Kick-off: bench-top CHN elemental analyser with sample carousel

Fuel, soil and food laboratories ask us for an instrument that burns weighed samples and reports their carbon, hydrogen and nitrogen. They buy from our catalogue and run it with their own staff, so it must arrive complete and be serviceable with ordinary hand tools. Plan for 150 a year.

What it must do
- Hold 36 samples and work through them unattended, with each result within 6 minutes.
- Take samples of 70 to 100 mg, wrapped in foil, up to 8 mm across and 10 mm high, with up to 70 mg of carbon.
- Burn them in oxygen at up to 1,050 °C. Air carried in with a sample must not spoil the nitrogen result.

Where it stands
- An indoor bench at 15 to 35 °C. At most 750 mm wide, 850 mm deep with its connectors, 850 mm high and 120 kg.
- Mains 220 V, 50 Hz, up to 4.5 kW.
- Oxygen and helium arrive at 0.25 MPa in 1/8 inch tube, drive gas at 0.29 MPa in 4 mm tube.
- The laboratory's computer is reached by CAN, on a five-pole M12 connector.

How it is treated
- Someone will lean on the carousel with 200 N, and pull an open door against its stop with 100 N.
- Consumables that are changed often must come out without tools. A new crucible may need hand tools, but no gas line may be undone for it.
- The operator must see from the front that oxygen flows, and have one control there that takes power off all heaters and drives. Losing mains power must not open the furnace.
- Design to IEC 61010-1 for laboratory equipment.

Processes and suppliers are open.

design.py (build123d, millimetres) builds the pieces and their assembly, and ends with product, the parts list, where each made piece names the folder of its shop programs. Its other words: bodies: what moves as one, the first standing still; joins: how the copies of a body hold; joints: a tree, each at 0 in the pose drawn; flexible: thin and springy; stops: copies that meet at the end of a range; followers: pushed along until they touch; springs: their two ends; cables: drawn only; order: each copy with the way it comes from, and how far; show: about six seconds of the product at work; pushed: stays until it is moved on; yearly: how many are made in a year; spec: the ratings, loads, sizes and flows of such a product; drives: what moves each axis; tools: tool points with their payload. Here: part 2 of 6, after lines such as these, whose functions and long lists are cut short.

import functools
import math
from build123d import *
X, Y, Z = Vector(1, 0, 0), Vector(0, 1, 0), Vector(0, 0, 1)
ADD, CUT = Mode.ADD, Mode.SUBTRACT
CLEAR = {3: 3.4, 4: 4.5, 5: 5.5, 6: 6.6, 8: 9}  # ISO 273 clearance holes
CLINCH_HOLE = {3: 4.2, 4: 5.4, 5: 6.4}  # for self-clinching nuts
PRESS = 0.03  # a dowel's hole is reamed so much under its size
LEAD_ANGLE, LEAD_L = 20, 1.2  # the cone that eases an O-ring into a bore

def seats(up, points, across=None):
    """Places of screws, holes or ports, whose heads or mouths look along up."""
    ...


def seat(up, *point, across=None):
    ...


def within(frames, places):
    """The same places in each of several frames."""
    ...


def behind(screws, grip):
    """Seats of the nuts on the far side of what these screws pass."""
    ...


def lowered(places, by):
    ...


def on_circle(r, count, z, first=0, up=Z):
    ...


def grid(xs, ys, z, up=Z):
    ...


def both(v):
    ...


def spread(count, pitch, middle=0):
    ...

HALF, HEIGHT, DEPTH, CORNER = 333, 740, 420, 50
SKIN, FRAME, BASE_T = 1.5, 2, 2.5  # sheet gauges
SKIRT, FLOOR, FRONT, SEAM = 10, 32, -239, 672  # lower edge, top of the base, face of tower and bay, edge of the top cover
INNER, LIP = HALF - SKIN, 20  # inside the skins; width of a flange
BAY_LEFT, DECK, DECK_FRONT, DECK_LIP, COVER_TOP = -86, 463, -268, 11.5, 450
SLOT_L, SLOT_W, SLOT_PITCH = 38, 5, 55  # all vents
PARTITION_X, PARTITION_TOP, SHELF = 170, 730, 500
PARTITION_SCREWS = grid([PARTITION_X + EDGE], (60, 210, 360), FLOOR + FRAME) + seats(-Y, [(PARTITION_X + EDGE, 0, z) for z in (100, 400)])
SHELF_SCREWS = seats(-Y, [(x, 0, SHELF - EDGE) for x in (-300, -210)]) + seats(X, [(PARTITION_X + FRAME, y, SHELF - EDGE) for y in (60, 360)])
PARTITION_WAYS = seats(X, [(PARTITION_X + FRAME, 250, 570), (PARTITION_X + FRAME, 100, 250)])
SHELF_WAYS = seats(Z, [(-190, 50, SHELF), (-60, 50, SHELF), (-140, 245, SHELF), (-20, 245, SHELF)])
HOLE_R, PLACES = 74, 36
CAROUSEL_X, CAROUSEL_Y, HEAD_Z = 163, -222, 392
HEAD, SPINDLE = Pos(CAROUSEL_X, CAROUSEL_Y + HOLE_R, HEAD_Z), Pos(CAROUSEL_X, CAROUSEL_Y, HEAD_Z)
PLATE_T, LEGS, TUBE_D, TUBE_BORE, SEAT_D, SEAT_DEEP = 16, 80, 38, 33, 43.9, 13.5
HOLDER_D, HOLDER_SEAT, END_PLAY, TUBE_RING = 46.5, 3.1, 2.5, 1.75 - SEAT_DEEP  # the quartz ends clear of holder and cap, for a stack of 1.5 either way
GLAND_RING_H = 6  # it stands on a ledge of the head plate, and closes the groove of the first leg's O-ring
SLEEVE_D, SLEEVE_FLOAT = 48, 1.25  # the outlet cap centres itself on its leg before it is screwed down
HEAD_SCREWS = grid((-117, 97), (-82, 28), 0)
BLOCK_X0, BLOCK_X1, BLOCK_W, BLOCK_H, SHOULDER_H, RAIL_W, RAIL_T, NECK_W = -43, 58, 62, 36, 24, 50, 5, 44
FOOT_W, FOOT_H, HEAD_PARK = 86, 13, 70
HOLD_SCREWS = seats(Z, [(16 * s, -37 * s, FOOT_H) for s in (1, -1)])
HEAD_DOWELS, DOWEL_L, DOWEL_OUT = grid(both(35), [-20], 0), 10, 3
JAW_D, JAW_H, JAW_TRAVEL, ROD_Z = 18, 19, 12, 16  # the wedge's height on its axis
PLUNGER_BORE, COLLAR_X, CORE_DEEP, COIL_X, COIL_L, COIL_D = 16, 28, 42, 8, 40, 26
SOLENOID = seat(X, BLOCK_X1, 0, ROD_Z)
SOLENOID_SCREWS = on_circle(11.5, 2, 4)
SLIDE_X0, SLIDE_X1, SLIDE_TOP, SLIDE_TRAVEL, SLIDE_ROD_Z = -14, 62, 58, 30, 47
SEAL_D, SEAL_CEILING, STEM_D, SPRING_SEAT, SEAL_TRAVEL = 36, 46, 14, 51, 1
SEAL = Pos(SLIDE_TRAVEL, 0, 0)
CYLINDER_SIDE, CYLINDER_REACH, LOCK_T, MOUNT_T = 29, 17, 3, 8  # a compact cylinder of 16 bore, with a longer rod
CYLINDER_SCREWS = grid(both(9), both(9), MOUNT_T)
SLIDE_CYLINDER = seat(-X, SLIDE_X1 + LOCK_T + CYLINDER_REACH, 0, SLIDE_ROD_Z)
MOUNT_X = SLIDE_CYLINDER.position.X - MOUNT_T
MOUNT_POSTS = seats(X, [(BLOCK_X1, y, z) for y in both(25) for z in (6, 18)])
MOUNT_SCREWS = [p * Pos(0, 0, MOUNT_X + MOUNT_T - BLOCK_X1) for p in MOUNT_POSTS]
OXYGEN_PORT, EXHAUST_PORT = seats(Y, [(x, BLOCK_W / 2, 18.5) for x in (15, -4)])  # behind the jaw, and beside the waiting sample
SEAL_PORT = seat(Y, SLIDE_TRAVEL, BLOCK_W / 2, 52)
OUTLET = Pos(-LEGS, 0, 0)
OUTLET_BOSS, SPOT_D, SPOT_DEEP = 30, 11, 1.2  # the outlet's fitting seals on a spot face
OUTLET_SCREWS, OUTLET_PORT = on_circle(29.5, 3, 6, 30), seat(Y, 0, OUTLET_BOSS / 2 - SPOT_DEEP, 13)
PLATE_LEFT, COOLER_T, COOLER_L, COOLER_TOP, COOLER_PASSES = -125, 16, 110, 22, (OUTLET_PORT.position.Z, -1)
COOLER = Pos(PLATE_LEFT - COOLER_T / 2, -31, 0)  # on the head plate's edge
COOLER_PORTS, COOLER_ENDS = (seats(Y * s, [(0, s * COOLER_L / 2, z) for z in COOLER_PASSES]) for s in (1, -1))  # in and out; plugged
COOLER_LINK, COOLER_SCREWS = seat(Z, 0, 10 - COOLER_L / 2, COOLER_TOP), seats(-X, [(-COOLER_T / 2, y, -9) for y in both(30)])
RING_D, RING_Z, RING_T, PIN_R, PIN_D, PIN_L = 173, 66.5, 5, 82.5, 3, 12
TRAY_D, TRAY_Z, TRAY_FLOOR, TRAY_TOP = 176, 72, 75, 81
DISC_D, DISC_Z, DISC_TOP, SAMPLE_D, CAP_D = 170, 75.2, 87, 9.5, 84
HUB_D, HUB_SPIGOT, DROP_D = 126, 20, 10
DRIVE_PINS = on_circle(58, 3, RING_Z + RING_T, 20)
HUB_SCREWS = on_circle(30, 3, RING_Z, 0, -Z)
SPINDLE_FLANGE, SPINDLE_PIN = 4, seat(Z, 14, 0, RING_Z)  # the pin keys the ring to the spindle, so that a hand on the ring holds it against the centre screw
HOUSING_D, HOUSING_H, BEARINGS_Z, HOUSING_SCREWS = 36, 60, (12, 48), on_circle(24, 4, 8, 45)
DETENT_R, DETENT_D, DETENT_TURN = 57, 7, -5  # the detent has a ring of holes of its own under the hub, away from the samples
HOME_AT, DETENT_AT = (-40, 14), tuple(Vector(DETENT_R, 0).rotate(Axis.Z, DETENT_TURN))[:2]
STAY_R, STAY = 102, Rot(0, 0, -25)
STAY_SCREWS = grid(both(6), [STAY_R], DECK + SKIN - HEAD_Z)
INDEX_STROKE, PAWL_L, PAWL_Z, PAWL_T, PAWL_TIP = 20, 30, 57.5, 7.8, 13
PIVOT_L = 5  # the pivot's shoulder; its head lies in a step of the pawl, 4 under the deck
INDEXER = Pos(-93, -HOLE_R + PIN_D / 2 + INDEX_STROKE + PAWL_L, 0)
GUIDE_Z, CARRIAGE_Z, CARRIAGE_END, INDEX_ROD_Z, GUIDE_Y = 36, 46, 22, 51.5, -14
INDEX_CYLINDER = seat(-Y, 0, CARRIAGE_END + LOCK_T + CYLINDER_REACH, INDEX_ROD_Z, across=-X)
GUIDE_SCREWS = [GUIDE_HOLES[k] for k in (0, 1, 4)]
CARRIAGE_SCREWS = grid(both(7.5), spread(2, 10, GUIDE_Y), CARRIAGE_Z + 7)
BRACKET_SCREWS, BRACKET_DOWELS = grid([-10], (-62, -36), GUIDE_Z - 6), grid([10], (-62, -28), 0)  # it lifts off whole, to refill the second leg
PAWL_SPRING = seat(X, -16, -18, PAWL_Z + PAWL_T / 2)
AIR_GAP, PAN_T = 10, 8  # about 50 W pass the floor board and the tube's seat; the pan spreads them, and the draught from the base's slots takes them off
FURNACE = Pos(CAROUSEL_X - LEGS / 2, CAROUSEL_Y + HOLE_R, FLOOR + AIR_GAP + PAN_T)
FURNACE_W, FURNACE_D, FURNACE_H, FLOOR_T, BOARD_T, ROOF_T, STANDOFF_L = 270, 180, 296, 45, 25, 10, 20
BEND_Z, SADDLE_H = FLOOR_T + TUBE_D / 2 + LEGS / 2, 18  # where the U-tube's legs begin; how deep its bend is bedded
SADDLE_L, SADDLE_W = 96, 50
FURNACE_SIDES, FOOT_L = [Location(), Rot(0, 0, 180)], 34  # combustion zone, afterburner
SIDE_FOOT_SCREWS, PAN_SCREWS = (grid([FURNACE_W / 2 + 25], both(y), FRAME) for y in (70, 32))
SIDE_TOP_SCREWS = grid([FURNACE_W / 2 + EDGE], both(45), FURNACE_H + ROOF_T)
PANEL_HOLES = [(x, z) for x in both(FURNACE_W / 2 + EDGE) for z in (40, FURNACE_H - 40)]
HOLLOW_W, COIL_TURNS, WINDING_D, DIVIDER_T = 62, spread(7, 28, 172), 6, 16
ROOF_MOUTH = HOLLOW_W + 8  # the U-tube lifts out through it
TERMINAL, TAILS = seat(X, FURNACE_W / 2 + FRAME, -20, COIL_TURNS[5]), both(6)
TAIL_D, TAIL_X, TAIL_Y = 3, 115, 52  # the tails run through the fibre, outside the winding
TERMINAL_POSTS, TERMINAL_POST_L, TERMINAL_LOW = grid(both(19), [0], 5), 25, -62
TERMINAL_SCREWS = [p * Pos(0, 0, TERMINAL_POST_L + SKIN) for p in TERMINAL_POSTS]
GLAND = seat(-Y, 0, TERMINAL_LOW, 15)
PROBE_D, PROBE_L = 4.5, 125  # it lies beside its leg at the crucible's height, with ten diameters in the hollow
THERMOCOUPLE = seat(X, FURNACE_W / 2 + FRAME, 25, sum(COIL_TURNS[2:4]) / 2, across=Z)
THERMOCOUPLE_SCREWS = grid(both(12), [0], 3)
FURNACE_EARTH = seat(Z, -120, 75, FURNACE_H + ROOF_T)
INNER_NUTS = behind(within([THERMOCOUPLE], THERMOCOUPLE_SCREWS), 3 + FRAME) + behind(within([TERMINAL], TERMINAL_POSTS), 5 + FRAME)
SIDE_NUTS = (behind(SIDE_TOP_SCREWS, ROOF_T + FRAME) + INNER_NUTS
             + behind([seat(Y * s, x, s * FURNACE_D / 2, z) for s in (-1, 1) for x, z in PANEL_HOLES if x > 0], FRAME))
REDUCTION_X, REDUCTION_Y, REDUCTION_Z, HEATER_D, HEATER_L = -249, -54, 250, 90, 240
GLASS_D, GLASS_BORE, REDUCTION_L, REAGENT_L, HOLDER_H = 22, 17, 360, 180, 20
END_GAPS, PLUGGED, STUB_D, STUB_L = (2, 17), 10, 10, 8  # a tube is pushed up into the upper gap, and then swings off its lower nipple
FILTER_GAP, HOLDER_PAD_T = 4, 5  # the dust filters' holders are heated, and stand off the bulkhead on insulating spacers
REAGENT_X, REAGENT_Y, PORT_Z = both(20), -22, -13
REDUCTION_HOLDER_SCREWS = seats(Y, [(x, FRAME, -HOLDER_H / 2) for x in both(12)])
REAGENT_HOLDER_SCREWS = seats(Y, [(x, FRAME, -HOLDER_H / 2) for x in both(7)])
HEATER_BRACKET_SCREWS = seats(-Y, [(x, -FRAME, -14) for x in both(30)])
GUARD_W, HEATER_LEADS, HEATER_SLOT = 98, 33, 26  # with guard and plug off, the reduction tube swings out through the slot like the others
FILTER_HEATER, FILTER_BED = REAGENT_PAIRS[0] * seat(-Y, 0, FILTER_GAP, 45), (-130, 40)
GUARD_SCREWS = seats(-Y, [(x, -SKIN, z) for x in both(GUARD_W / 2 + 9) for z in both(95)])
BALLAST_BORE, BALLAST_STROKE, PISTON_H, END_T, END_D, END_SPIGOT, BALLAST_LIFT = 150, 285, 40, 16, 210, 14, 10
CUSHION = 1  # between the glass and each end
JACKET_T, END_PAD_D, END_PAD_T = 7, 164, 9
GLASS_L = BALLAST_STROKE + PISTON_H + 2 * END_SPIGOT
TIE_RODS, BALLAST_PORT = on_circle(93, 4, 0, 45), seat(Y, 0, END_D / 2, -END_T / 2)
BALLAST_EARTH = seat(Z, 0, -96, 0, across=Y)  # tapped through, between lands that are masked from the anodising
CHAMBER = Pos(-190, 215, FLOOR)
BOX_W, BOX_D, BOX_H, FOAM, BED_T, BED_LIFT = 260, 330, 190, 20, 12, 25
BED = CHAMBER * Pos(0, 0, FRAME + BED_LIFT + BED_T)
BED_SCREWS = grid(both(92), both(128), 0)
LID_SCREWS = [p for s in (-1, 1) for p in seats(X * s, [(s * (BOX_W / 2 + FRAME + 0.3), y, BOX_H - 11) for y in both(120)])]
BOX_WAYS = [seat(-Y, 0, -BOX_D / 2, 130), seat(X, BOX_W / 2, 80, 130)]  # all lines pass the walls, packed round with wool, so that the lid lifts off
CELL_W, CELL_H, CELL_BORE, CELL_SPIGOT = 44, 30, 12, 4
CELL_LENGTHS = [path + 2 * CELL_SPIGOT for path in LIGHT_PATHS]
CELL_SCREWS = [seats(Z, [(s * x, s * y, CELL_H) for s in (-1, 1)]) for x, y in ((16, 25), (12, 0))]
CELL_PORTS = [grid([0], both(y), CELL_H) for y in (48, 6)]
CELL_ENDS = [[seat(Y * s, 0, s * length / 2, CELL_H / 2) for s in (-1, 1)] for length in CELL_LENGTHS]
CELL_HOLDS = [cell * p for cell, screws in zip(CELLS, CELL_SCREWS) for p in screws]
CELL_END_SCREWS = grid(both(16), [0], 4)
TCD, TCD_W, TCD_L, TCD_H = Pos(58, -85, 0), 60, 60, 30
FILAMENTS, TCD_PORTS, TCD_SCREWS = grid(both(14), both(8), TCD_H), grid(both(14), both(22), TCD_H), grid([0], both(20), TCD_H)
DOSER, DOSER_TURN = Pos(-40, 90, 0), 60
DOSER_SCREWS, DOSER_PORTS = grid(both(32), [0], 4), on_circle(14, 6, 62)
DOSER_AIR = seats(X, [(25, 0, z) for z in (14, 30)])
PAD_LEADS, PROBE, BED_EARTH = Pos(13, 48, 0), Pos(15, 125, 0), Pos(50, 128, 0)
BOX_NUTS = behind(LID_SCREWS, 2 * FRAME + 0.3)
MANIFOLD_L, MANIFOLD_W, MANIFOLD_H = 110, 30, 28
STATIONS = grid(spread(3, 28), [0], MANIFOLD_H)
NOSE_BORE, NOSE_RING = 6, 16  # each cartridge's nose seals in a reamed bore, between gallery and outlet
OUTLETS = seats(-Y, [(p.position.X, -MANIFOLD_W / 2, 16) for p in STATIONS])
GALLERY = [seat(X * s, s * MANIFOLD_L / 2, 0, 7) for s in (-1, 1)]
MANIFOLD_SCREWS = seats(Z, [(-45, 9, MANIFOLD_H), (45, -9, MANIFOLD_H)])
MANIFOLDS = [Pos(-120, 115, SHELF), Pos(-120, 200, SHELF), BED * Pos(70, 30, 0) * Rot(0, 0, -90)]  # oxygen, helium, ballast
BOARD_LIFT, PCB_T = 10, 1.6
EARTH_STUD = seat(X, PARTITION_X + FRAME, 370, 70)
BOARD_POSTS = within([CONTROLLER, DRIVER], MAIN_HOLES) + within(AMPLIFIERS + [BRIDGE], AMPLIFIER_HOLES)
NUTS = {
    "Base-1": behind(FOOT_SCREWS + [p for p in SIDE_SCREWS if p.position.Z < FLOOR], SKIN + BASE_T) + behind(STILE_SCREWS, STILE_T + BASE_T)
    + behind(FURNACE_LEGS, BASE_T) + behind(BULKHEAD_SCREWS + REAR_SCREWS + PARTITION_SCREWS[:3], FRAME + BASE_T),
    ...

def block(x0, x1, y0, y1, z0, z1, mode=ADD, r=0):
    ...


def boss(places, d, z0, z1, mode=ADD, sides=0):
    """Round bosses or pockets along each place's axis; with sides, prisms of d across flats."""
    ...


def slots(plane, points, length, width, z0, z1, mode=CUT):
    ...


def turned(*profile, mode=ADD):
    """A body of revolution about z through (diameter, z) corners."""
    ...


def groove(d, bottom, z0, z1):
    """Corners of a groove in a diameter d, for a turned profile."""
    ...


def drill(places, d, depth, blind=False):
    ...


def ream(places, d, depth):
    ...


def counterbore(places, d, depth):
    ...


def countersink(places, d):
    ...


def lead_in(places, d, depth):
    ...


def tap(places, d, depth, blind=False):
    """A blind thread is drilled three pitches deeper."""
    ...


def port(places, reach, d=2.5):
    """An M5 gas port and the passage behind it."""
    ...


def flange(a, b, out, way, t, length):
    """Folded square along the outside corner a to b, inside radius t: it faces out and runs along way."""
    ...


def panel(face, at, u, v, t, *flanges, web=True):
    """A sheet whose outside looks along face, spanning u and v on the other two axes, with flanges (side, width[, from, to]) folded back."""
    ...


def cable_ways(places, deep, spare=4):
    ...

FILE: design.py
def make_tray_stay():
    """A fork on the deck: it keeps the tray from turning and lets it float in height; its wide holes set the drop hole"""
    with BuildPart() as stay:
        prongs = [(-Y, TRAY_TOP + HEAD_Z - DECK, *sorted((s * (PIN_D + 0.4) / 2, s * 11))) for s in (-1, 1)]
        panel(-Z, DECK - HEAD_Z, both(11), (TRAY_D / 2 + 1, STAY_R + 5), SKIN, *prongs)
        drill(STAY_SCREWS, 4, SKIN)
    return stay.part


def make_index_ring():
    with BuildPart() as ring:
        top = RING_Z + RING_T
        boss(None, RING_D, RING_Z, top)
        drill(on_circle(HOLE_R, PLACES, top), DROP_D, RING_T)  # drop holes
        drill(on_circle(DETENT_R, PLACES, top, DETENT_TURN), DETENT_D, RING_T)
        drill([seat(Z, *HOME_AT, top)], 12, RING_T)  # home mark
        drill(HUB_SCREWS, CLEAR[4], RING_T)
        drill(lowered([SPINDLE_PIN], -RING_T), PIN_D + 0.2, RING_T)
        ream(on_circle(PIN_R, PLACES, top), PIN_D - PRESS, RING_T)
        ream([seat(Z, 0, 0, top)], HUB_SPIGOT, RING_T)
    return ring.part


def make_centre_cap():
    """The hub: its flange, under the disc, carries the drive pins."""
    with BuildPart() as cap:
        low, socket = RING_Z + RING_T, RING_Z + 10
        turned((HUB_SPIGOT + 1, low), (HUB_D - 1, low), (HUB_D, low + 0.5), (HUB_D, DISC_Z), (CAP_D, DISC_Z), (CAP_D, DISC_TOP - 0.7), (CAP_D - 1.4, DISC_TOP), (9, DISC_TOP), (9, DISC_TOP - 5.5),
               (CLEAR[5], DISC_TOP - 5.5), (CLEAR[5], socket), (HUB_SPIGOT, socket), (HUB_SPIGOT, low + 0.5))
        ream(lowered(DRIVE_PINS, low - DISC_Z), 4 - PRESS, DISC_Z - low)
        tap(lowered(HUB_SCREWS, RING_T), 4, 8, blind=True)
    return cap.part


def make_spindle():
    """Journals 12 k5 for two 6001 bearings, and a DIN 471 groove"""
    with BuildPart() as spindle:
        (low, high), top, d = BEARINGS_Z, RING_Z + 9.5, HUB_SPIGOT - 0.04
        turned((0, low - 4), (11, low - 4), (12, low - 3.5), *groove(12, 11.5, low - 1.1, low), (12, high + 8), (16, high + 8), (16, RING_Z - SPINDLE_FLANGE), (36, RING_Z - SPINDLE_FLANGE), (36, RING_Z), (d, RING_Z), (d, top - 0.5), (d - 1, top), (0, top))
        tap([seat(Z, 0, 0, top)], 5, 12, blind=True)
        ream([SPINDLE_PIN], PIN_D - PRESS, SPINDLE_FLANGE)
    return spindle.part


def make_bearing_housing():
    """Seats 28 M7 for two 6001 bearings, and a DIN 472 groove"""
    with BuildPart() as housing:
        low, high = BEARINGS_Z
        turned((24, -3), (28.95, -3), (29.95, -2.5), (29.95, 0), (60, 0), (60, 8), (HOUSING_D, 8), (HOUSING_D, HOUSING_H), (29, HOUSING_H), (28, HOUSING_H - 0.5), *groove(28, 29.4, high + 9.3, high + 8), (28, low), (24, low))
        drill(HOUSING_SCREWS, CLEAR[4], 8)
    return housing.part


def make_bearing_spacer():
    with BuildPart() as spacer:
        low, high = BEARINGS_Z[0] + 8, BEARINGS_Z[1]
        turned((24, low), (27.2, low), (27.8, low + 0.3), (27.8, high - 0.3), (27.2, high), (24, high))
    return spacer.part


CONE_RISE, CONE_FLANK, CONE_L, DETENT_FLOOR = 1.2, 30, 28, 10  # a 120 degree cone
CONE_TOP = RING_Z + CONE_RISE


def make_detent_post():
    with BuildPart() as post:
        top = RING_Z - 2.5
        turned((CLEAR[4], 0), (20, 0), (20, top - 0.5), (19, top), (12, top), (12, DETENT_FLOOR), (CLEAR[4], DETENT_FLOOR))
    return post.part


def make_detent_cone():
    with BuildPart() as cone:
        low, d, slope = CONE_TOP - CONE_L, 11.9, math.tan(math.radians(CONE_FLANK))
        turned((0, low), (d - 1, low), (d, low + 0.5), (d, RING_Z - (d - DETENT_D) / 2 * slope), (DETENT_D - 2 * CONE_RISE / slope, CONE_TOP), (0, CONE_TOP))
    return cone.part


# ---- Indexer
def make_index_bracket():
    with BuildPart() as bracket:
        back = INDEX_CYLINDER.position.Y
        top, under = INDEX_ROD_Z + CYLINDER_SIDE / 2, GUIDE_Z - 10
        with BuildSketch(Plane.YZ) as side:
            Polygon((-70, 0), (-18, 0), (-18, under), (back, under), (back, top), (back - MOUNT_T, top), (back - MOUNT_T, GUIDE_Z), (-70, GUIDE_Z), align=None)
            fillet(side.vertices().sort_by_distance((-18, under, 0))[0], 9)
        extrude(amount=16, both=True)
        drill(within([INDEX_CYLINDER], CYLINDER_SCREWS), CLEAR[4], MOUNT_T)
        drill([INDEX_CYLINDER * Pos(0, 0, MOUNT_T)], 10, MOUNT_T)
        drill(lowered(BRACKET_SCREWS, -6), CLEAR[4], GUIDE_Z)
        counterbore(lowered(BRACKET_SCREWS, -6), 8, 6)
        drill(behind(BRACKET_DOWELS, 0), 4.1, DOWEL_OUT + 1, blind=True)
        tap(lowered(GUIDE_SCREWS, 3), 3, 6, blind=True)
    return bracket.part


def make_pawl_carriage():
    with BuildPart() as carriage:
        deck, top = PAWL_Z, PAWL_Z + PAWL_T
        block(-20, 13, -26, CARRIAGE_END, CARRIAGE_Z, deck)
        with BuildSketch(Plane.XY.offset(deck)) as wall:  # backs the spring, and stops the pawl's tail
            Polygon((-20, -26), (-12, -26), (-12, 7), (-5, 7), (-5, CARRIAGE_END), (-20, CARRIAGE_END), align=None)
            fillet(wall.vertices().sort_by_distance((-12, 7, 0))[0], 4)
        extrude(amount=top - deck)
        drill(lowered(CARRIAGE_SCREWS, CARRIAGE_Z + 7 - deck), CLEAR[3], deck - CARRIAGE_Z)
        counterbore(lowered(CARRIAGE_SCREWS, CARRIAGE_Z + 7 - deck), 6, deck - CARRIAGE_Z - 7)
        tap([seat(Z, 0, 0, deck)], 4, deck - CARRIAGE_Z)
        tap([seat(Y, 0, CARRIAGE_END, INDEX_ROD_Z)], 6, 8, blind=True)
        tap([PAWL_SPRING * Pos(0, 0, -4) * Rot(180, 0, 0)], 5, 8)
    return carriage.part


def make_pawl():
    """Its square face pushes a pin; its ramp rides over the next one on the way back."""
    with BuildPart() as pawl:
        with BuildSketch(Plane.XY.offset(PAWL_Z)) as plan:
            Polygon((-5, -PAWL_L), (PAWL_TIP, -PAWL_L), (PAWL_TIP, 1 - PAWL_L), (5, -15), (5, 12), (-5, 12), align=None)
            fillet(plan.vertices().sort_by_distance((5, -15, 0))[0], 8)
        extrude(amount=PAWL_T)
        eye = PIVOT_L - 0.2
        block(-6, 6, -6, 13, PAWL_Z + eye, PAWL_Z + PAWL_T, CUT)
        ream([seat(Z, 0, 0, PAWL_Z + eye)], 5.1, eye)
        drill([PAWL_SPRING * Pos(0, 0, 11) * Rot(180, 0, 0)], 4.5, 3, blind=True)
    return pawl.part


# ---- Loading head
def make_head_plate():
    with BuildPart() as plate:
        block(PLATE_LEFT, 105, -108, HEAD_PARK + 16, -PLATE_T, 0, r=6)
        boss(None, TUBE_D + 2, -PLATE_T, 0, CUT)
        boss(None, SEAT_D, -SEAT_DEEP, 0, CUT)
        boss(None, HOLDER_D + 0.1, -HOLDER_SEAT - GLAND_RING_H, 0, CUT)
        boss([OUTLET], SLEEVE_D + 2 * SLEEVE_FLOAT, -PLATE_T, 0, CUT)
        turned((49.6, 0), (49.6, -1.9), (56.4, -1.9), (56.4, 0), mode=CUT)  # for O-ring 50 x 2.5
        carousel = Pos(0, -HOLE_R, 0)
        boss([carousel], 30, -PLATE_T, 0, CUT)
        drill(HEAD_SCREWS, CLEAR[6], PLATE_T)
        counterbore(HEAD_SCREWS, 11, 6.5)
        screws = within([OUTLET], OUTLET_SCREWS) + within([carousel], HOUSING_SCREWS + [Pos(*DETENT_AT)]) + within([INDEXER], BRACKET_SCREWS)
        tap([Pos(p.position.X, p.position.Y, 0) for p in screws], 4, 11, blind=True)
        tap(lowered(HOLD_SCREWS, FOOT_H), 5, 11, blind=True)
        tap(lowered(within([COOLER], COOLER_SCREWS), COOLER_T), 4, 10.5, blind=True)
        tap([carousel * Pos(*HOME_AT)], 12, PLATE_T)
        ream(HEAD_DOWELS + within([INDEXER], BRACKET_DOWELS), 4 - PRESS, PLATE_T)
    return plate.part


def make_jaw_block():
    with BuildPart() as body:
        block(BLOCK_X0, BLOCK_X1, *both(FOOT_W / 2), 0, FOOT_H)
        block(BLOCK_X0, BLOCK_X1, *both(BLOCK_W / 2), FOOT_H, SHOULDER_H)
        block(BLOCK_X0, BLOCK_X1, *both(NECK_W / 2), SHOULDER_H, BLOCK_H - RAIL_T)
        block(BLOCK_X0, BLOCK_X1, *both(RAIL_W / 2), BLOCK_H - RAIL_T, BLOCK_H)  # the slide's two flanges
        room = JAW_D + 0.5
        slots(Plane.XY, [((JAW_TRAVEL + 1.5) / 2, 0)], room + JAW_TRAVEL + 1, room, 0, JAW_H + JAW_D / 2 + 1)
        drill([seat(Z, 0, 0, BLOCK_H)], 14, 8)
        countersink([seat(Z, 0, 0, BLOCK_H)], 17)
        tap(HOLD_SCREWS, 5, FOOT_H)  # keeps the loosened screws
        counterbore(behind(HOLD_SCREWS, FOOT_H), 6, 8.5)
        drill(behind(HEAD_DOWELS, 0), 4.1, DOWEL_OUT + 1, blind=True)
        tap(MOUNT_POSTS, 4, 8, blind=True)
        counterbore([SOLENOID], PLUNGER_BORE, BLOCK_X1 - COLLAR_X + 2.5)
        lead_in([SOLENOID], PLUNGER_BORE, LEAD_L)
        drill([SOLENOID], 6.5, BLOCK_X1 - 20)
        tap(lowered(within([SOLENOID], SOLENOID_SCREWS), 4), 3, 7, blind=True)
        port([OXYGEN_PORT, EXHAUST_PORT], BLOCK_W / 2 - 7)
    return body.part


def make_jaw():
    """A round wedge: its slope and the chamber's wall make the hopper."""
    with BuildPart() as jaw:
        boss(None, JAW_D, 0, 2 * JAW_H)
        split(bisect_by=Plane((0, 0, JAW_H), z_dir=(-1, 0, 1)), keep=Keep.BOTTOM)
        tap([seat(X, JAW_D / 2, 0, ROD_Z - 0.3)], 3, 5.5, blind=True)
    return jaw.part


def make_plunger():
    """Along z from the jaw's back; the flat lets the purge gas past."""
    with BuildPart() as plunger:
        collar, end = COLLAR_X - JAW_D / 2, BLOCK_X1 + CORE_DEEP - JAW_TRAVEL - JAW_D / 2
        turned((0, 0), (6, 0), (6, collar - 2), (14, collar - 2), (14, collar), (10, collar), (10, end - 0.5), (9, end), (0, end))
        block(-5, 5, 4, 6, collar + 8, end, CUT)
        tap([seat(-Z, 0, 0, 0)], 3, 6, blind=True)
    return plunger.part


TUBE_END = COIL_X + COIL_L + 6


def make_solenoid_tube():
    """Not magnetic, so that the coil's field reaches the plunger inside the gas."""
    with BuildPart() as tube:
        d, clip = PLUNGER_BORE - 0.1, COIL_X + COIL_L
        turned((10.2, -6), (d - 1, -6), (d, -5.5), *groove(d, 13.6, -4, -2), (d, 0), (30, 0), (30, 4), (15, 4), (15, COIL_X), (12, COIL_X), *groove(12, 11.5, clip, clip + 1.1), (12, TUBE_END), (10.2, TUBE_END))
        drill(SOLENOID_SCREWS, CLEAR[3], 4)
    return tube.part


def make_pole_plug():
    """The solenoid's fixed pole, soldered into the tube's end; the purge gas enters through it."""
    with BuildPart() as pole:
        end = TUBE_END + 4
        turned((0, CORE_DEEP), (9.5, CORE_DEEP), (10.1, CORE_DEEP + 0.3), (10.1, TUBE_END), (12, TUBE_END), (12, end - 0.5), (11, end), (0, end))
        port([seat(Z, 0, 0, end)], end - CORE_DEEP + 1)
    return pole.part


def make_slide():
    with BuildPart() as slide:
        lip = BLOCK_H - RAIL_T - 0.1
        block(SLIDE_X0, SLIDE_X1, *both(BLOCK_W / 2), lip - 5, SLIDE_TOP)
        block(SLIDE_X0, SLIDE_X1, *both(NECK_W / 2 + 0.3), lip - 5, BLOCK_H, CUT)
        block(SLIDE_X0, SLIDE_X1, *both(RAIL_W / 2 + 0.1), lip, BLOCK_H, CUT)
        boss([SEAL], SEAL_D, BLOCK_H, SEAL_CEILING, CUT)
        boss([SEAL], 23, SPRING_SEAT, SLIDE_TOP, CUT)
        ream([SEAL * seat(-Z, 0, 0, SEAL_CEILING)], STEM_D, SPRING_SEAT - SEAL_CEILING)
        lead_in([SEAL * seat(-Z, 0, 0, BLOCK_H)], SEAL_D, LEAD_L)
        lead_in([SEAL * seat(-Z, 0, 0, SEAL_CEILING)], STEM_D, LEAD_L)
        drill([seat(Z, 0, 0, SLIDE_TOP)], 13, SLIDE_TOP - BLOCK_H)
        countersink([seat(Z, 0, 0, SLIDE_TOP)], 19)  # funnel
        port([SEAL_PORT], BLOCK_W / 2 - 14.5)
        drill([seat(-Z, SLIDE_TRAVEL, 15.5, SEAL_CEILING)], 3, SEAL_PORT.position.Z - SEAL_CEILING, blind=True)
        tap([seat(X, SLIDE_X1, 0, SLIDE_ROD_Z)], 6, 8, blind=True)
    return slide.part


SEAL_Z, CLIP_Z = BLOCK_H + SEAL_TRAVEL, SPRING_SEAT + 4.3
FACE_WALL, FACE_DEEP, RETAINER_D, RETAINER_H = 25.6, 1.6, 14, 4.6  # half dovetail for O-ring 21.5 x 2: 1.8 at its mouth, 82% filled; squeezed 20% when the piston lands on the jaw block
WINDOW_D, WINDOW_T, WINDOW_BEVEL = 10, 2, 0.3


def make_seal_piston():
    with BuildPart() as piston:
        d, stem, top, face, socket = SEAL_D - 0.1, STEM_D - 0.06, SLIDE_TOP - 0.2, SEAL_Z + FACE_DEEP, SEAL_Z + RETAINER_H + 0.2
        turned((8, socket), (RETAINER_D, socket), (RETAINER_D, face), (FACE_WALL, face), (FACE_WALL, SEAL_Z), (d - 1, SEAL_Z), (d, SEAL_Z + 0.5),
               *groove(d, 32.7, SEAL_Z + 3.7, SEAL_Z + 6.3), (d, SEAL_CEILING - 1), (d - 1, SEAL_CEILING - 0.5), (18, SEAL_CEILING - 0.5), (18, SEAL_CEILING), (stem, SEAL_CEILING),
               *groove(stem, 11.6, SEAL_CEILING + 2, SEAL_CEILING + 4), *groove(stem, 13.4, CLIP_Z, CLIP_Z + 1.1), (stem, top - 0.3), (stem - 0.6, top), (8, top))
    return piston.part


def make_seal_retainer():
    """Its flared rim is the inner wall of the face seal's groove; the window lies flush in it, so that no air waits above the sample."""
    with BuildPart() as retainer:
        d = RETAINER_D - 0.1
        turned((WINDOW_D + 0.1, 0), (22, 0), (22, 0.2), (19.6, FACE_DEEP), (d, FACE_DEEP), (d, RETAINER_H - 0.3), (d - 0.6, RETAINER_H), (8, RETAINER_H), (8, WINDOW_T), (WINDOW_D + 0.1, WINDOW_T))
    return retainer.part


def make_window():
    with BuildPart() as pane:
        boss(None, WINDOW_D, 0, WINDOW_T)
        chamfer(pane.edges().filter_by(GeomType.CIRCLE), WINDOW_BEVEL)
    return pane.part

def make_cylinder_mount():
    """Holds the slide's cylinder above the jaw's coil, on four pillars of the jaw block, so that the head lifts off as one."""
    with BuildPart() as mount:
        top, w = SLIDE_ROD_Z + CYLINDER_SIDE / 2, 18
        with BuildSketch(Plane.YZ.offset(MOUNT_X)) as face:
            Polygon((-31, 0.5), (31, 0.5), (31, SHOULDER_H), (w, SHOULDER_H), (w, top), (-w, top), (-w, SHOULDER_H), (-31, SHOULDER_H), align=None)
            fillet([face.vertices().sort_by_distance((y, SHOULDER_H, 0))[0] for y in both(w)], 3.2)
            with Locations((0, ROD_Z)):
                Circle(COIL_D / 2 + 0.5, mode=CUT)
        extrude(amount=MOUNT_T)
        drill(within([SLIDE_CYLINDER], CYLINDER_SCREWS), CLEAR[4], MOUNT_T)
        drill([SLIDE_CYLINDER * Pos(0, 0, MOUNT_T)], 10, MOUNT_T)
        drill(MOUNT_SCREWS, CLEAR[4], MOUNT_T)
    return mount.part


LANCE_D, LANCE_SEAT, LANCE_END, LANCE_RINGS = 16, -10, -162, (-15, -25)


def make_lance_holder():
    """Its flange rests on the gland ring, clear of the quartz; crucible tongs, spread in the groove of its mouth, draw it out.
    It is of aluminium, which leads the furnace's radiant heat away from the lance's O-rings and into the head."""
    with BuildPart() as holder:
        d, bore, top = HOLDER_D, LANCE_D + 0.3, -0.1
        rings = [c for z in LANCE_RINGS for c in groove(bore, LANCE_D + 3.3, z + 1.3, z - 1.3)]
        turned((bore, -30), (27, -30), (28, -29.5), (28, -HOLDER_SEAT), (d - 1, -HOLDER_SEAT), (d, 0.5 - HOLDER_SEAT), (d, top), (24, top), (20, top - 2),
               *groove(20, 23.5, -3.5, -5.5), (20, LANCE_SEAT), (bore, LANCE_SEAT), *rings)
    return holder.part


def make_outlet_cap():
    """A socket over the second leg; its wide holes let it follow the glass."""
    with BuildPart() as cap:
        bore, d = TUBE_D + 1, SLEEVE_D
        turned((0, -HOLDER_SEAT), (bore, -HOLDER_SEAT), *groove(bore, SEAT_D, 4.5 - SEAT_DEEP, -SEAT_DEEP), (bore, 1 - PLATE_T), (bore + 1, -PLATE_T),
               (d - 1, -PLATE_T), (d, 0.5 - PLATE_T), (d, 0), (69, 0), (69, 6), (OUTLET_BOSS, 6), (OUTLET_BOSS, 19.5), (OUTLET_BOSS - 1, 20), (0, 20))
        drill([seat(-Z, 0, 0, -HOLDER_SEAT)], 6, HOLDER_SEAT + OUTLET_PORT.position.Z + 2, blind=True)
        drill(OUTLET_SCREWS, 6.2, 6)
        counterbore(lowered([OUTLET_PORT], -SPOT_DEEP), SPOT_D, SPOT_DEEP)
        port([OUTLET_PORT], OUTLET_PORT.position.Y - 1)
    return cap.part


def make_gas_cooler():
    """The gas runs to and fro in it and gives its heat to the head plate, which stays over the dew point: 6 L/min fall from 440 to 175 C."""
    with BuildPart() as cooler:
        block(*both(COOLER_T / 2), *both(COOLER_L / 2), -PLATE_T, COOLER_TOP)
        port(COOLER_PORTS + COOLER_ENDS, COOLER_L / 2 + 1, 4.2)
        port([COOLER_LINK], COOLER_TOP - COOLER_PASSES[1] + 1, 4.2)
        drill(COOLER_SCREWS, CLEAR[4], COOLER_T)
    return cooler.part


# ---- Combustion furnace
def make_furnace_side():
    with BuildPart() as side:
        panel(-X, FURNACE_W / 2, both(FURNACE_D / 2), (0, FURNACE_H), FRAME, (-Y, LIP), (Y, LIP), (Z, LIP), (-Z, FOOT_L))
        drill(SIDE_FOOT_SCREWS + PAN_SCREWS, CLEAR[4], FRAME)
        drill([TERMINAL], 22.4, FRAME)
        drill([THERMOCOUPLE], PROBE_D + 1, FRAME)
        drill(SIDE_NUTS, CLINCH_HOLE[4], FRAME)
    return side.part


def make_furnace_pan():
    """The case's floor; it stands on four pillars."""
    with BuildPart() as pan:
        block(*both(FURNACE_W / 2 + FOOT_L), *both(FURNACE_D / 2), -PAN_T, 0, r=3)
        drill(lowered(within(FURNACE_SIDES, SIDE_FOOT_SCREWS), FRAME), CLEAR[4], PAN_T)
        tap(lowered(within(FURNACE_SIDES, PAN_SCREWS), FRAME), 4, PAN_T)
    return pan.part


def make_heater_terminal():
    """Steatite block that clamps a heater's two tails; its spigot keeps them off the case."""
    with BuildPart() as terminal:
        block(-25, 25, -12, 12, 0, 5, r=3)
        block(-13, 13, -12, 12, 5, 20)
        boss(None, 22, -FRAME, 0)
        boss(grid(TAILS, [0], 0), TAIL_D, -FRAME, 12, CUT)
        drill(grid(TAILS, both(6), 20), 5, 3)  # terminal screws
        drill(TERMINAL_POSTS, CLEAR[4], 5)
    return terminal.part


def make_terminal_cover():
    """Earthed by its pillars; the gland in its floor takes the cable's pull."""
    with BuildPart() as cover:
        top = TERMINAL_SCREWS[0].position.Z
        panel(Z, top, both(32), (TERMINAL_LOW, 20), SKIN, *[(s, top - 0.5) for s in (-X, X, -Y, Y)])
        drill(TERMINAL_SCREWS, CLEAR[4], SKIN)
        drill([GLAND], 16.2, SKIN)
    return cover.part


def make_furnace_panel():
    """Front and rear of the case, and the heat shield before it."""
    with BuildPart() as sheet:
        panel(-Y, -SKIN, both(FURNACE_W / 2 + LIP), (6, FURNACE_H - 6), SKIN)
        drill(seats(-Y, [(x, -SKIN, z) for x, z in PANEL_HOLES]), CLEAR[4], SKIN)
    return sheet.part


def make_furnace_top():
    with BuildPart() as top:
        block(*both(FURNACE_W / 2 + LIP), *both(FURNACE_D / 2), FURNACE_H, FURNACE_H + ROOF_T, r=3)
        slots(Plane.XY, [(0, 0)], LEGS + ROOF_MOUTH, ROOF_MOUTH, FURNACE_H, FURNACE_H + ROOF_T)
        tap([FURNACE_EARTH], 4, ROOF_T)
        drill(within(FURNACE_SIDES, SIDE_TOP_SCREWS), CLEAR[4], ROOF_T)
        tap(lowered(within([FURNACE.inverse() * HEAD], HEAD_SCREWS), PLATE_T + STANDOFF_L), 6, ROOF_T)
    return top.part


def make_floor_board():
    with BuildPart() as board:
        block(*both(FURNACE_W / 2), *both(FURNACE_D / 2), 0, FLOOR_T)
        block(*both(SADDLE_L / 2 + 0.25), *both(SADDLE_W / 2 + 0.25), 0, FLOOR_T, CUT)
    return board.part


def make_tube_seat():
    """Fired brick that stands on the pan, through the floor board. 1.2 bar press the U-tube into it with 270 N: 0.1 MPa, a twentieth of what it bears."""
    with BuildPart() as brick:
        block(*both(SADDLE_L / 2), *both(SADDLE_W / 2), 0, FLOOR_T + SADDLE_H)
        with Locations(Pos(0, 0, BEND_Z) * Rot(90, 0, 0)):
            Torus(LEGS / 2, TUBE_D / 2, mode=CUT)
    return brick.part


def make_roof_board():
    with BuildPart() as board:
        block(*both(FURNACE_W / 2), *both(FURNACE_D / 2), FURNACE_H - BOARD_T, FURNACE_H)
        slots(Plane.XY, [(0, 0)], LEGS + ROOF_MOUTH, ROOF_MOUTH, 0, FURNACE_H)
    return board.part


def make_zone_divider():
    """Closes the roof round both legs, and hangs between them as a wall between the two zones."""
    with BuildPart() as divider:
        roof = FURNACE_H - BOARD_T
        slots(Plane.XY, [(0, 0)], LEGS + ROOF_MOUTH - 1, ROOF_MOUTH - 1, roof, FURNACE_H + ROOF_T, ADD)
        boss(grid(both(LEGS / 2), [0], roof), TUBE_D + 3, 0, BOARD_T + ROOF_T, CUT)
        block(*both(DIVIDER_T / 2), *both(HOLLOW_W / 2 - 0.5), BEND_Z - 16, roof)
    return divider.part


def make_heater_coil():
    """Coiled resistance wire, drawn as its envelope, that runs to and fro round one leg; its tails lead from the first and the last turn to the terminal."""
    r, end = (HOLLOW_W + WINDING_D) / 2, DIVIDER_T / 2 + 4
    with BuildPart() as coil:
        for z in COIL_TURNS:
            with BuildLine(Plane.XY.offset(z)) as path:
                Line((end, r), (LEGS / 2, r))
                CenterArc((LEGS / 2, 0), r, 90, -180)
                Line((LEGS / 2, -r), (end, -r))
            with BuildSketch(Plane((end, r, z), z_dir=X)):
                Circle(WINDING_D / 2 - 0.1)
            sweep(path=path.wire())
        for k, (low, high) in enumerate(zip(COIL_TURNS, COIL_TURNS[1:])):
            boss([Pos(end + 4, r * (-1) ** k)], TAIL_D, low, high)
        wall, middle, level = TERMINAL.position
        first, last, (near, far) = COIL_TURNS[0], COIL_TURNS[-1], (middle + t for t in TAILS)
        for s, z, bend, y in ((-1, first, (-TAIL_Y, level), near), (1, last, (far, last), far)):
            with BuildLine() as tail:
                FilletPolyline((end + 4, s * r, z), (end + 4, s * TAIL_Y, z), (TAIL_X, s * TAIL_Y, z), (TAIL_X, *bend), (TAIL_X, y, level), (wall + 12, y, level), radius=2 * TAIL_D)
            with BuildSketch(Plane((end + 4, s * r, z), z_dir=Y)):
                Circle(TAIL_D / 2)
            sweep(path=tail.wire())
    return coil.part


def make_heater_half():
    """One zone: ceramic fibre with the coil set between the ribs of its hollow."""
    coil = make_heater_coil()
    with BuildPart() as half:
        block(0, FURNACE_W / 2, *both(FURNACE_D / 2), FLOOR_T, FURNACE_H - BOARD_T)
        slots(Plane.XY, [(0, 0)], LEGS + HOLLOW_W, HOLLOW_W, 0, FURNACE_H)
        for z in COIL_TURNS:
            boss([Pos(LEGS / 2, 0, z)], HOLLOW_W + 2 * WINDING_D, -4, 4, CUT)
            block(DIVIDER_T / 2, LEGS / 2, *both(HOLLOW_W / 2 + WINDING_D), z - 4, z + 4, CUT)
        boss([THERMOCOUPLE], PROBE_D + 0.4, -PROBE_L, 0, CUT)
        boss(INNER_NUTS, 10, 0, 5, CUT)
        add(coil, mode=CUT)
    return half.part


def make_u_tube():
    with BuildPart() as tube:
        top = HEAD_Z - FURNACE.position.Z - HOLDER_SEAT - END_PLAY
        with BuildSketch(Plane.XY.offset(BEND_Z)) as wall:
            with Locations((LEGS / 2, 0)):
                Circle(TUBE_D / 2)
                Circle(TUBE_BORE / 2, mode=CUT)
        revolve(wall.sketch, Axis((0, 0, BEND_Z), Y), 180)
        legs = grid(both(LEGS / 2), [0], BEND_Z)
        boss(legs, TUBE_D, 0, top - BEND_Z)
        boss(legs, TUBE_BORE, 3, top - BEND_Z, CUT)
        boss(legs, TUBE_BORE - 7, 0, 3, CUT)  # ledges for the supports
    return tube.part


def make_lance():
    with BuildPart() as lance:
        turned((13, LANCE_END), (LANCE_D, LANCE_END), (LANCE_D, LANCE_SEAT), (19.6, LANCE_SEAT), (19.6, LANCE_SEAT + 3), (18.6, LANCE_SEAT + 3), (13, LANCE_SEAT - 1))
    return lance.part


def make_crucible():
    with BuildPart() as crucible:
        turned((0, 0), (26, 0), (28, 3), (28, 45), (24, 45), (23, 4), (0, 4))
    return crucible.part


def make_crucible_support():
    """In the narrowest bore that the quartz may have, it keeps 0.75 of play at 1050 C."""
    with BuildPart() as support:
        boss(None, TUBE_BORE - 1.5, 0, 18)
        drill(on_circle(9, 6, 18), 4, 18)
        for turn in (0, 60, 120):
            slots(Plane.XY.rotated((0, 0, turn)), [(0, 0)], 40, 4, 15, 18)
    return support.part


def make_hot_reagent():
    with BuildPart() as pack:
        boss(None, TUBE_BORE - 1, 0, 135)
        drill(on_circle(9, 6, 135), 4, 135)
    return pack.part


def make_thermocouple():
    with BuildPart() as probe:
        slots(Plane.XY, [(0, 0)], 34, 14, 0, 3, ADD)
        turned((0, -PROBE_L), (PROBE_D, -PROBE_L), (PROBE_D, 3), (13, 3), (13, 19), (11, 20), (0, 20))
        drill(THERMOCOUPLE_SCREWS, CLEAR[4], 3)
    return probe.part


# ---- Reduction furnace and reagent tubes
def holder(half, reach, sockets, screws):
    """Carries the nipples that glass tubes are pushed on, each ported to the rear."""
    with BuildPart() as bar:
        block(-half, half, reach - 12, 0, -HOLDER_H, 0, r=2)
        mouths = grid(sockets, [reach], 0)
        counterbore(mouths, STUB_D, STUB_L + 0.5)
        drill(mouths, 4, 2.5 - PORT_Z, blind=True)
        port(seats(Y, [(x, 0, PORT_Z) for x in sockets]), -reach - 1, 4.2 if reach < -30 else 2.5)
        tap(lowered(screws, FRAME), 4, 7, blind=True)
    return bar.part


def make_reduction_holder():
    return holder(18, REDUCTION_Y, [0], REDUCTION_HOLDER_SCREWS)


def make_reagent_holder():
    return holder(34, REAGENT_Y, REAGENT_X, REAGENT_HOLDER_SCREWS)


NIPPLE_RINGS = [gap + PLUGGED - 4 for gap in END_GAPS]


def nipple(gap):
    """A short head with an O-ring, squeezed 13% and wiped with PFPE grease, on a neck that lets the glass tilt by 9 degrees."""
    with BuildPart() as body:
        tip, head, stub = gap + PLUGGED, GLASS_BORE - 1, STUB_D - 0.06
        turned((4, -STUB_L), (stub - 1, -STUB_L), (stub, 0.5 - STUB_L), (stub, 0), (20, 0), (20, END_GAPS[0]), (STUB_D, END_GAPS[0]), (STUB_D, tip - 7), (head, tip - 7),
               *groove(head, 11.8, tip - 6, tip - 2), (head, tip - 1), (head - 2, tip), (4, tip))
    return body.part


def make_lower_nipple():
    return nipple(END_GAPS[0])


def make_upper_nipple():
    return nipple(END_GAPS[1])


def make_heater_bracket():
    with BuildPart() as bracket:
        panel(Z, 0, both(HEATER_D / 2), (REDUCTION_Y - HEATER_D / 2, 0), FRAME, (Y, 22))
        drill([seat(Z, 0, REDUCTION_Y, 0)], 30.4, FRAME)
        block(*both(HEATER_SLOT / 2), REDUCTION_Y - HEATER_D, REDUCTION_Y, -FRAME, 0, CUT)
        drill(grid(both(HEATER_LEADS), [REDUCTION_Y], 0), 11, FRAME)
        drill(HEATER_BRACKET_SCREWS, CLEAR[4], FRAME)
    return bracket.part


def make_heater_guard():
    with BuildPart() as guard:
        face, h, fold = REDUCTION_Y - HEATER_D / 2 - 6, HEATER_L / 2 - 5, 2 * SKIN
        panel(-Y, face, both(GUARD_W / 2), both(h), SKIN, *[(s, -face - fold) for s in both(X)])
        for s in (-1, 1):
            corner = Vector(s * (GUARD_W / 2 - SKIN), 0, 0)
            flange(corner - Z * h, corner + Z * h, Y, X * s, SKIN, 16)
        slots(Plane.XZ, [(0, z) for z in spread(12, 16)], 60, SLOT_W, -face - SKIN, -face)
        for x, _, z in (p.position for p in GUARD_SCREWS):  # keyholes: with its screws eased, it lifts off
            slots(Plane((x, 0, z - 4), Z, Y), [(0, 0)], 8 + CLEAR[4], CLEAR[4], -SKIN, 0)
        drill([Pos(0, 0, -9) * p for p in GUARD_SCREWS], 8, SKIN)
    return guard.part


def make_reduction_heater():
    with BuildPart() as heater:
        h = HEATER_L / 2
        turned((GLASS_D + 2, -h - 4), (30, -h - 4), (30, -h), (HEATER_D, -h), (HEATER_D, h), (30, h), (30, h + 4), (GLASS_D + 2, h + 4))
        boss(grid(both(HEATER_LEADS), [0], h), 10, 0, 6)  # leads and thermocouple
        block(*both(HEATER_SLOT / 2), -HEATER_D, 0, -HEATER_L, HEATER_L, CUT)
    return heater.part


def make_heater_plug():
    """Fibre that fills the heater's slot; it hangs by its head on the upper bracket, and is pulled out by it."""
    with BuildPart() as plug:
        h = HEATER_L / 2
        block(*both(HEATER_SLOT / 2 - 0.2), -HEATER_D / 2, -5, -h, h + FRAME)
        boss(None, GLASS_D + 2, -h, h + FRAME, CUT)
        block(-20, 20, -HEATER_D / 2, -17, h + FRAME, h + 20, r=3)
    return plug.part


def make_filter_heater():
    """Both dust filters lie in its beds, which keep their bare fronts at 48 C, over the gas's dew point of 34 C.
    Its junction, through the bulkhead, also feeds the holders' pads and the heated lines."""
    with BuildPart() as pad:
        axis = FILTER_GAP - REAGENT_Y
        block(-34, 34, *FILTER_BED, 0, axis)
        boss(seats(Y, [(x, 0, axis) for x in REAGENT_X]), GLASS_D, *FILTER_BED, CUT)
        boss(None, 14.5, -8, 0)
    return pad.part


def make_holder_heater():
    """On a dust filter holder's outer face: holder and nipples lose 0.12 W/K, so that 4.5 W keep them at 60 C."""
    with BuildPart() as pad:
        block(-30, 30, REAGENT_Y - 9, -3, -HOLDER_H - HOLDER_PAD_T, -HOLDER_H, r=3)
    return pad.part


# ---- Ballast
BALLAST_GROOVE, PISTON_GROOVE = BALLAST_BORE - 5.8, BALLAST_BORE - 6.1  # O-rings of 3.5 cord, squeezed 17% at rest and 13% where they run
RELIEF_D, POCKET_D, CROWN = 138, 125, 10


def make_ballast_end():
    with BuildPart() as end:
        d, relief = BALLAST_BORE - 0.4, END_SPIGOT - 0.5  # the relief lets the gas under the whole piston
        turned((0, -END_T), (END_D - 2, -END_T), (END_D, 1 - END_T), (END_D, -1), (END_D - 2, 0), (d, 0), *groove(d, BALLAST_GROOVE, 5, 9), (d, END_SPIGOT - 1), (d - 2, END_SPIGOT), (RELIEF_D, END_SPIGOT), (RELIEF_D, relief), (0, relief))
        drill(TIE_RODS, CLEAR[8], END_T)
        drill([seat(Z, 0, 64, relief)], 6, relief + END_T / 2 + 2, blind=True)
        port([BALLAST_PORT], END_D / 2 - 65, 4.2)
        tap([BALLAST_EARTH], 4, END_T)
    return end.part


PISTON_RINGS = (8, PISTON_H - 8)


def make_ballast_piston():
    with BuildPart() as piston:
        d = BALLAST_BORE - 0.5  # it grows 0.12 when the vessel is warm
        rings = [c for z in PISTON_RINGS for c in groove(d, PISTON_GROOVE, z - 2, z + 2)]
        turned((0, 0), (d - 2, 0), (d, 1), *rings, (d, PISTON_H - 1), (d - 2, PISTON_H), (POCKET_D, PISTON_H), (POCKET_D, CROWN), (0, CROWN))
    return piston.part


def make_ballast_jacket():
    with BuildPart() as jacket:
        bore, outside = BALLAST_BORE + 10, BALLAST_BORE + 10 + 2 * JACKET_T
        turned((bore, CUSHION), (outside, CUSHION), (outside, GLASS_L - CUSHION), (bore, GLASS_L - CUSHION))
        block(-16, 16, BALLAST_BORE / 2 + 8, BALLAST_BORE / 2 + 20, 155, 185)  # leads, sensor and cut-out
    return jacket.part


def make_end_heater():
    """Switched with the jacket and matched to it, so that the ends, whose rims are bare, stay about as warm as the glass."""
    with BuildPart() as pad:
        boss(None, END_PAD_D, -END_T - END_PAD_T, -END_T)
    return pad.part


# ---- Heated chamber and detectors
ROOM_W, ROOM_D = BOX_W - 2 * FRAME, BOX_D - 2 * FRAME


def make_chamber_box():
    with BuildPart() as box:
        panel(-Z, 0, both(BOX_W / 2), both(BOX_D / 2), FRAME, *[(s, BOX_H - 3) for s in both(X)], *[(s, BOX_H) for s in both(Y)])
        drill(lowered(BED_SCREWS, -FRAME), CLEAR[5], FRAME)
        drill(BOX_NUTS, CLINCH_HOLE[4], FRAME)
        cable_ways(BOX_WAYS, FRAME)
    return box.part


def make_chamber_lid():
    with BuildPart() as lid:
        panel(Z, BOX_H + FRAME, both(BOX_W / 2 + FRAME + 0.3), both(BOX_D / 2), FRAME, (-X, LIP), (X, LIP))
        drill(LID_SCREWS, CLEAR[4], FRAME)
    return lid.part


def foam_pad(w, d, holes=(), ways=()):
    with BuildPart() as pad:
        block(*both(w / 2), *both(d / 2), 0, FOAM)
        if holes:
            drill(lowered(holes, -FOAM), 15, FOAM)
        cable_ways([Pos(p.position.X, p.position.Y, FOAM) for p in ways], FOAM, 12)
    return pad.part


def make_floor_foam():
    return foam_pad(ROOM_W - 2, ROOM_D - 2, holes=BED_SCREWS)


def make_lid_foam():
    return foam_pad(ROOM_W - 2, ROOM_D - 2)


def make_side_foam(ways=()):
    return foam_pad(ROOM_D - 2, BOX_H - FRAME - 2 * FOAM, ways=ways)


def make_entry_foam():
    return make_side_foam([FOAM_SIDES[1].inverse() * CHAMBER * BOX_WAYS[1]])


def make_end_foam(ways=()):
    return foam_pad(ROOM_W - 2 * FOAM - 1, BOX_H - FRAME - 2 * FOAM, ways=ways)


def make_front_foam():
    return make_end_foam([FOAM_ENDS[0].inverse() * CHAMBER * BOX_WAYS[0]])


def make_chamber_plate():
    with BuildPart() as plate:
        block(*both(100), *both(136), -BED_T, 0, r=5)
        drill(BED_SCREWS, CLEAR[5], BED_T)
        boss([PAD_LEADS], 24, -BED_T, 0, CUT)
        screws = CELL_HOLDS + within([TCD], TCD_SCREWS) + within([DOSER], DOSER_SCREWS) + within([BED.inverse() * MANIFOLDS[2]], MANIFOLD_SCREWS) + [PROBE, BED_EARTH]
        tap([Pos(p.position.X, p.position.Y, 0) for p in screws], 4, BED_T)
    return plate.part


def light_cell(k):
    """A gilded light path between a source and a detector."""
    with BuildPart() as cell:
        block(*both(CELL_W / 2), *both(CELL_LENGTHS[k] / 2), 0, CELL_H)
        drill(CELL_ENDS[k], CELL_BORE, CELL_LENGTHS[k] / 2 + 1)
        counterbore(CELL_ENDS[k], 14.5, 2)  # for O-rings 12 x 1.5
        drill(CELL_SCREWS[k], CLEAR[4], CELL_H)
        port(CELL_PORTS[k], CELL_H / 2 - 4)
        tap(lowered(within(CELL_ENDS[k], CELL_END_SCREWS), 4), 3, 7, blind=True)
    return cell.part


def make_infrared_cell():
    return light_cell(0)


def make_short_infrared_cell():
    return light_cell(1)


def cell_end(length):
    with BuildPart() as head:
        block(*both(CELL_W / 2), -12, 12, 0, 4, r=5)
        turned((0, -CELL_SPIGOT), (CELL_BORE - 1, -CELL_SPIGOT), (CELL_BORE - 0.1, 0.5 - CELL_SPIGOT), (CELL_BORE - 0.1, 4), (22, 4), (22, length - 1), (20, length), (0, length))
        drill(CELL_END_SCREWS, CLEAR[3], 4)
    return head.part


def make_conductivity_block():
    """Two channels, reference and measuring, each past two filaments."""
    with BuildPart() as body:
        block(*both(TCD_W / 2), *both(TCD_L / 2), 0, TCD_H)
        tap(FILAMENTS, 8, 8, blind=True)
        port(TCD_PORTS, 14)
        port(TCD_PLUGS, TCD_L - 7, 4.2)
        drill(TCD_SCREWS, CLEAR[4], TCD_H)
    return body.part


TCD_PLUGS = seats(-Y, [(x, -TCD_L / 2, TCD_H - 14) for x in both(14)])


def make_filament():
    with BuildPart() as plug:
        boss(None, 11, 0, 5, sides=6)
        turned((0, -15), (1.5, -15), (1.5, -6), (8, -6), (8, 5), (6, 5), (6, 12), (0, 12))
    return plug.part


def make_doser_body():
    with BuildPart() as body:
        block(-38, 38, -10, 10, 0, 4, r=4)
        block(-25, 25, -25, 25, 0, 38, r=6)
        boss(None, 42, 52, 62)
        for x in both(18):
            block(x - 3, x + 3, -8, 8, 38, 52)
        boss(None, 10.1, 20, 58, CUT)
        drill(DOSER_SCREWS, CLEAR[4], 4)
        drill(DOSER_PORTS + DOSER_AIR, 5, 5)
    return body.part


def make_doser_rotor():
    with BuildPart() as rotor:
        boss(None, 10, 20, 58)
        block(-1.5, 1.5, -20, 0, 43, 47)  # position flag
    return rotor.part


def make_manifold():
    """Three cartridge valves on one gallery, each with its own outlet."""
    with BuildPart() as body:
        block(*both(MANIFOLD_L / 2), *both(MANIFOLD_W / 2), 0, MANIFOLD_H)
        tap(STATIONS, 12, 9, blind=True)
        drill(STATIONS, NOSE_BORE - 0.2, MANIFOLD_H - GALLERY[0].position.Z, blind=True)
        ream(STATIONS, NOSE_BORE, NOSE_RING + 3)
        port(GALLERY, MANIFOLD_L / 2 + 1, 4.2)
        port(OUTLETS, MANIFOLD_W / 2 - 4)
        drill(MANIFOLD_SCREWS, CLEAR[4], MANIFOLD_H)
    return body.part


# ---- Inner sheets and boards
def make_partition():
    with BuildPart() as wall:
        panel(-X, PARTITION_X, (FRAME, DEPTH - FRAME), (FLOOR, PARTITION_TOP), FRAME, (-Y, LIP, 60, 440), (Y, LIP), (-Z, LIP, 30, DEPTH - 30), (Z, LIP, 30, DEPTH - 30))
        block(PARTITION_X, PARTITION_X + FRAME, 0, LIP + 4, FLOOR, FLOOR + 10, CUT)
        drill(PARTITION_SCREWS[:3] + SHELF_SCREWS[2:], CLEAR[4], FRAME)
        drill(NUTS["Partition-1"], CLINCH_HOLE[4], FRAME)
        drill([EARTH_STUD], CLINCH_HOLE[5], FRAME)
        cable_ways(PARTITION_WAYS, FRAME)
    return wall.part


def make_shelf():
    with BuildPart() as shelf:
        panel(Z, SHELF, (FRAME + 1 - INNER, PARTITION_X), (FRAME, DEPTH - FRAME), FRAME, (-X, LIP, 26, DEPTH - 26), (X, LIP), (-Y, LIP, 8 - INNER, -190), (Y, LIP))
        drill(NUTS["Shelf-1"], CLINCH_HOLE[4], FRAME)
        drill(lowered(BOARD_POSTS, BOARD_LIFT), CLINCH_HOLE[3], FRAME)
        cable_ways(SHELF_WAYS, FRAME)
    return shelf.part
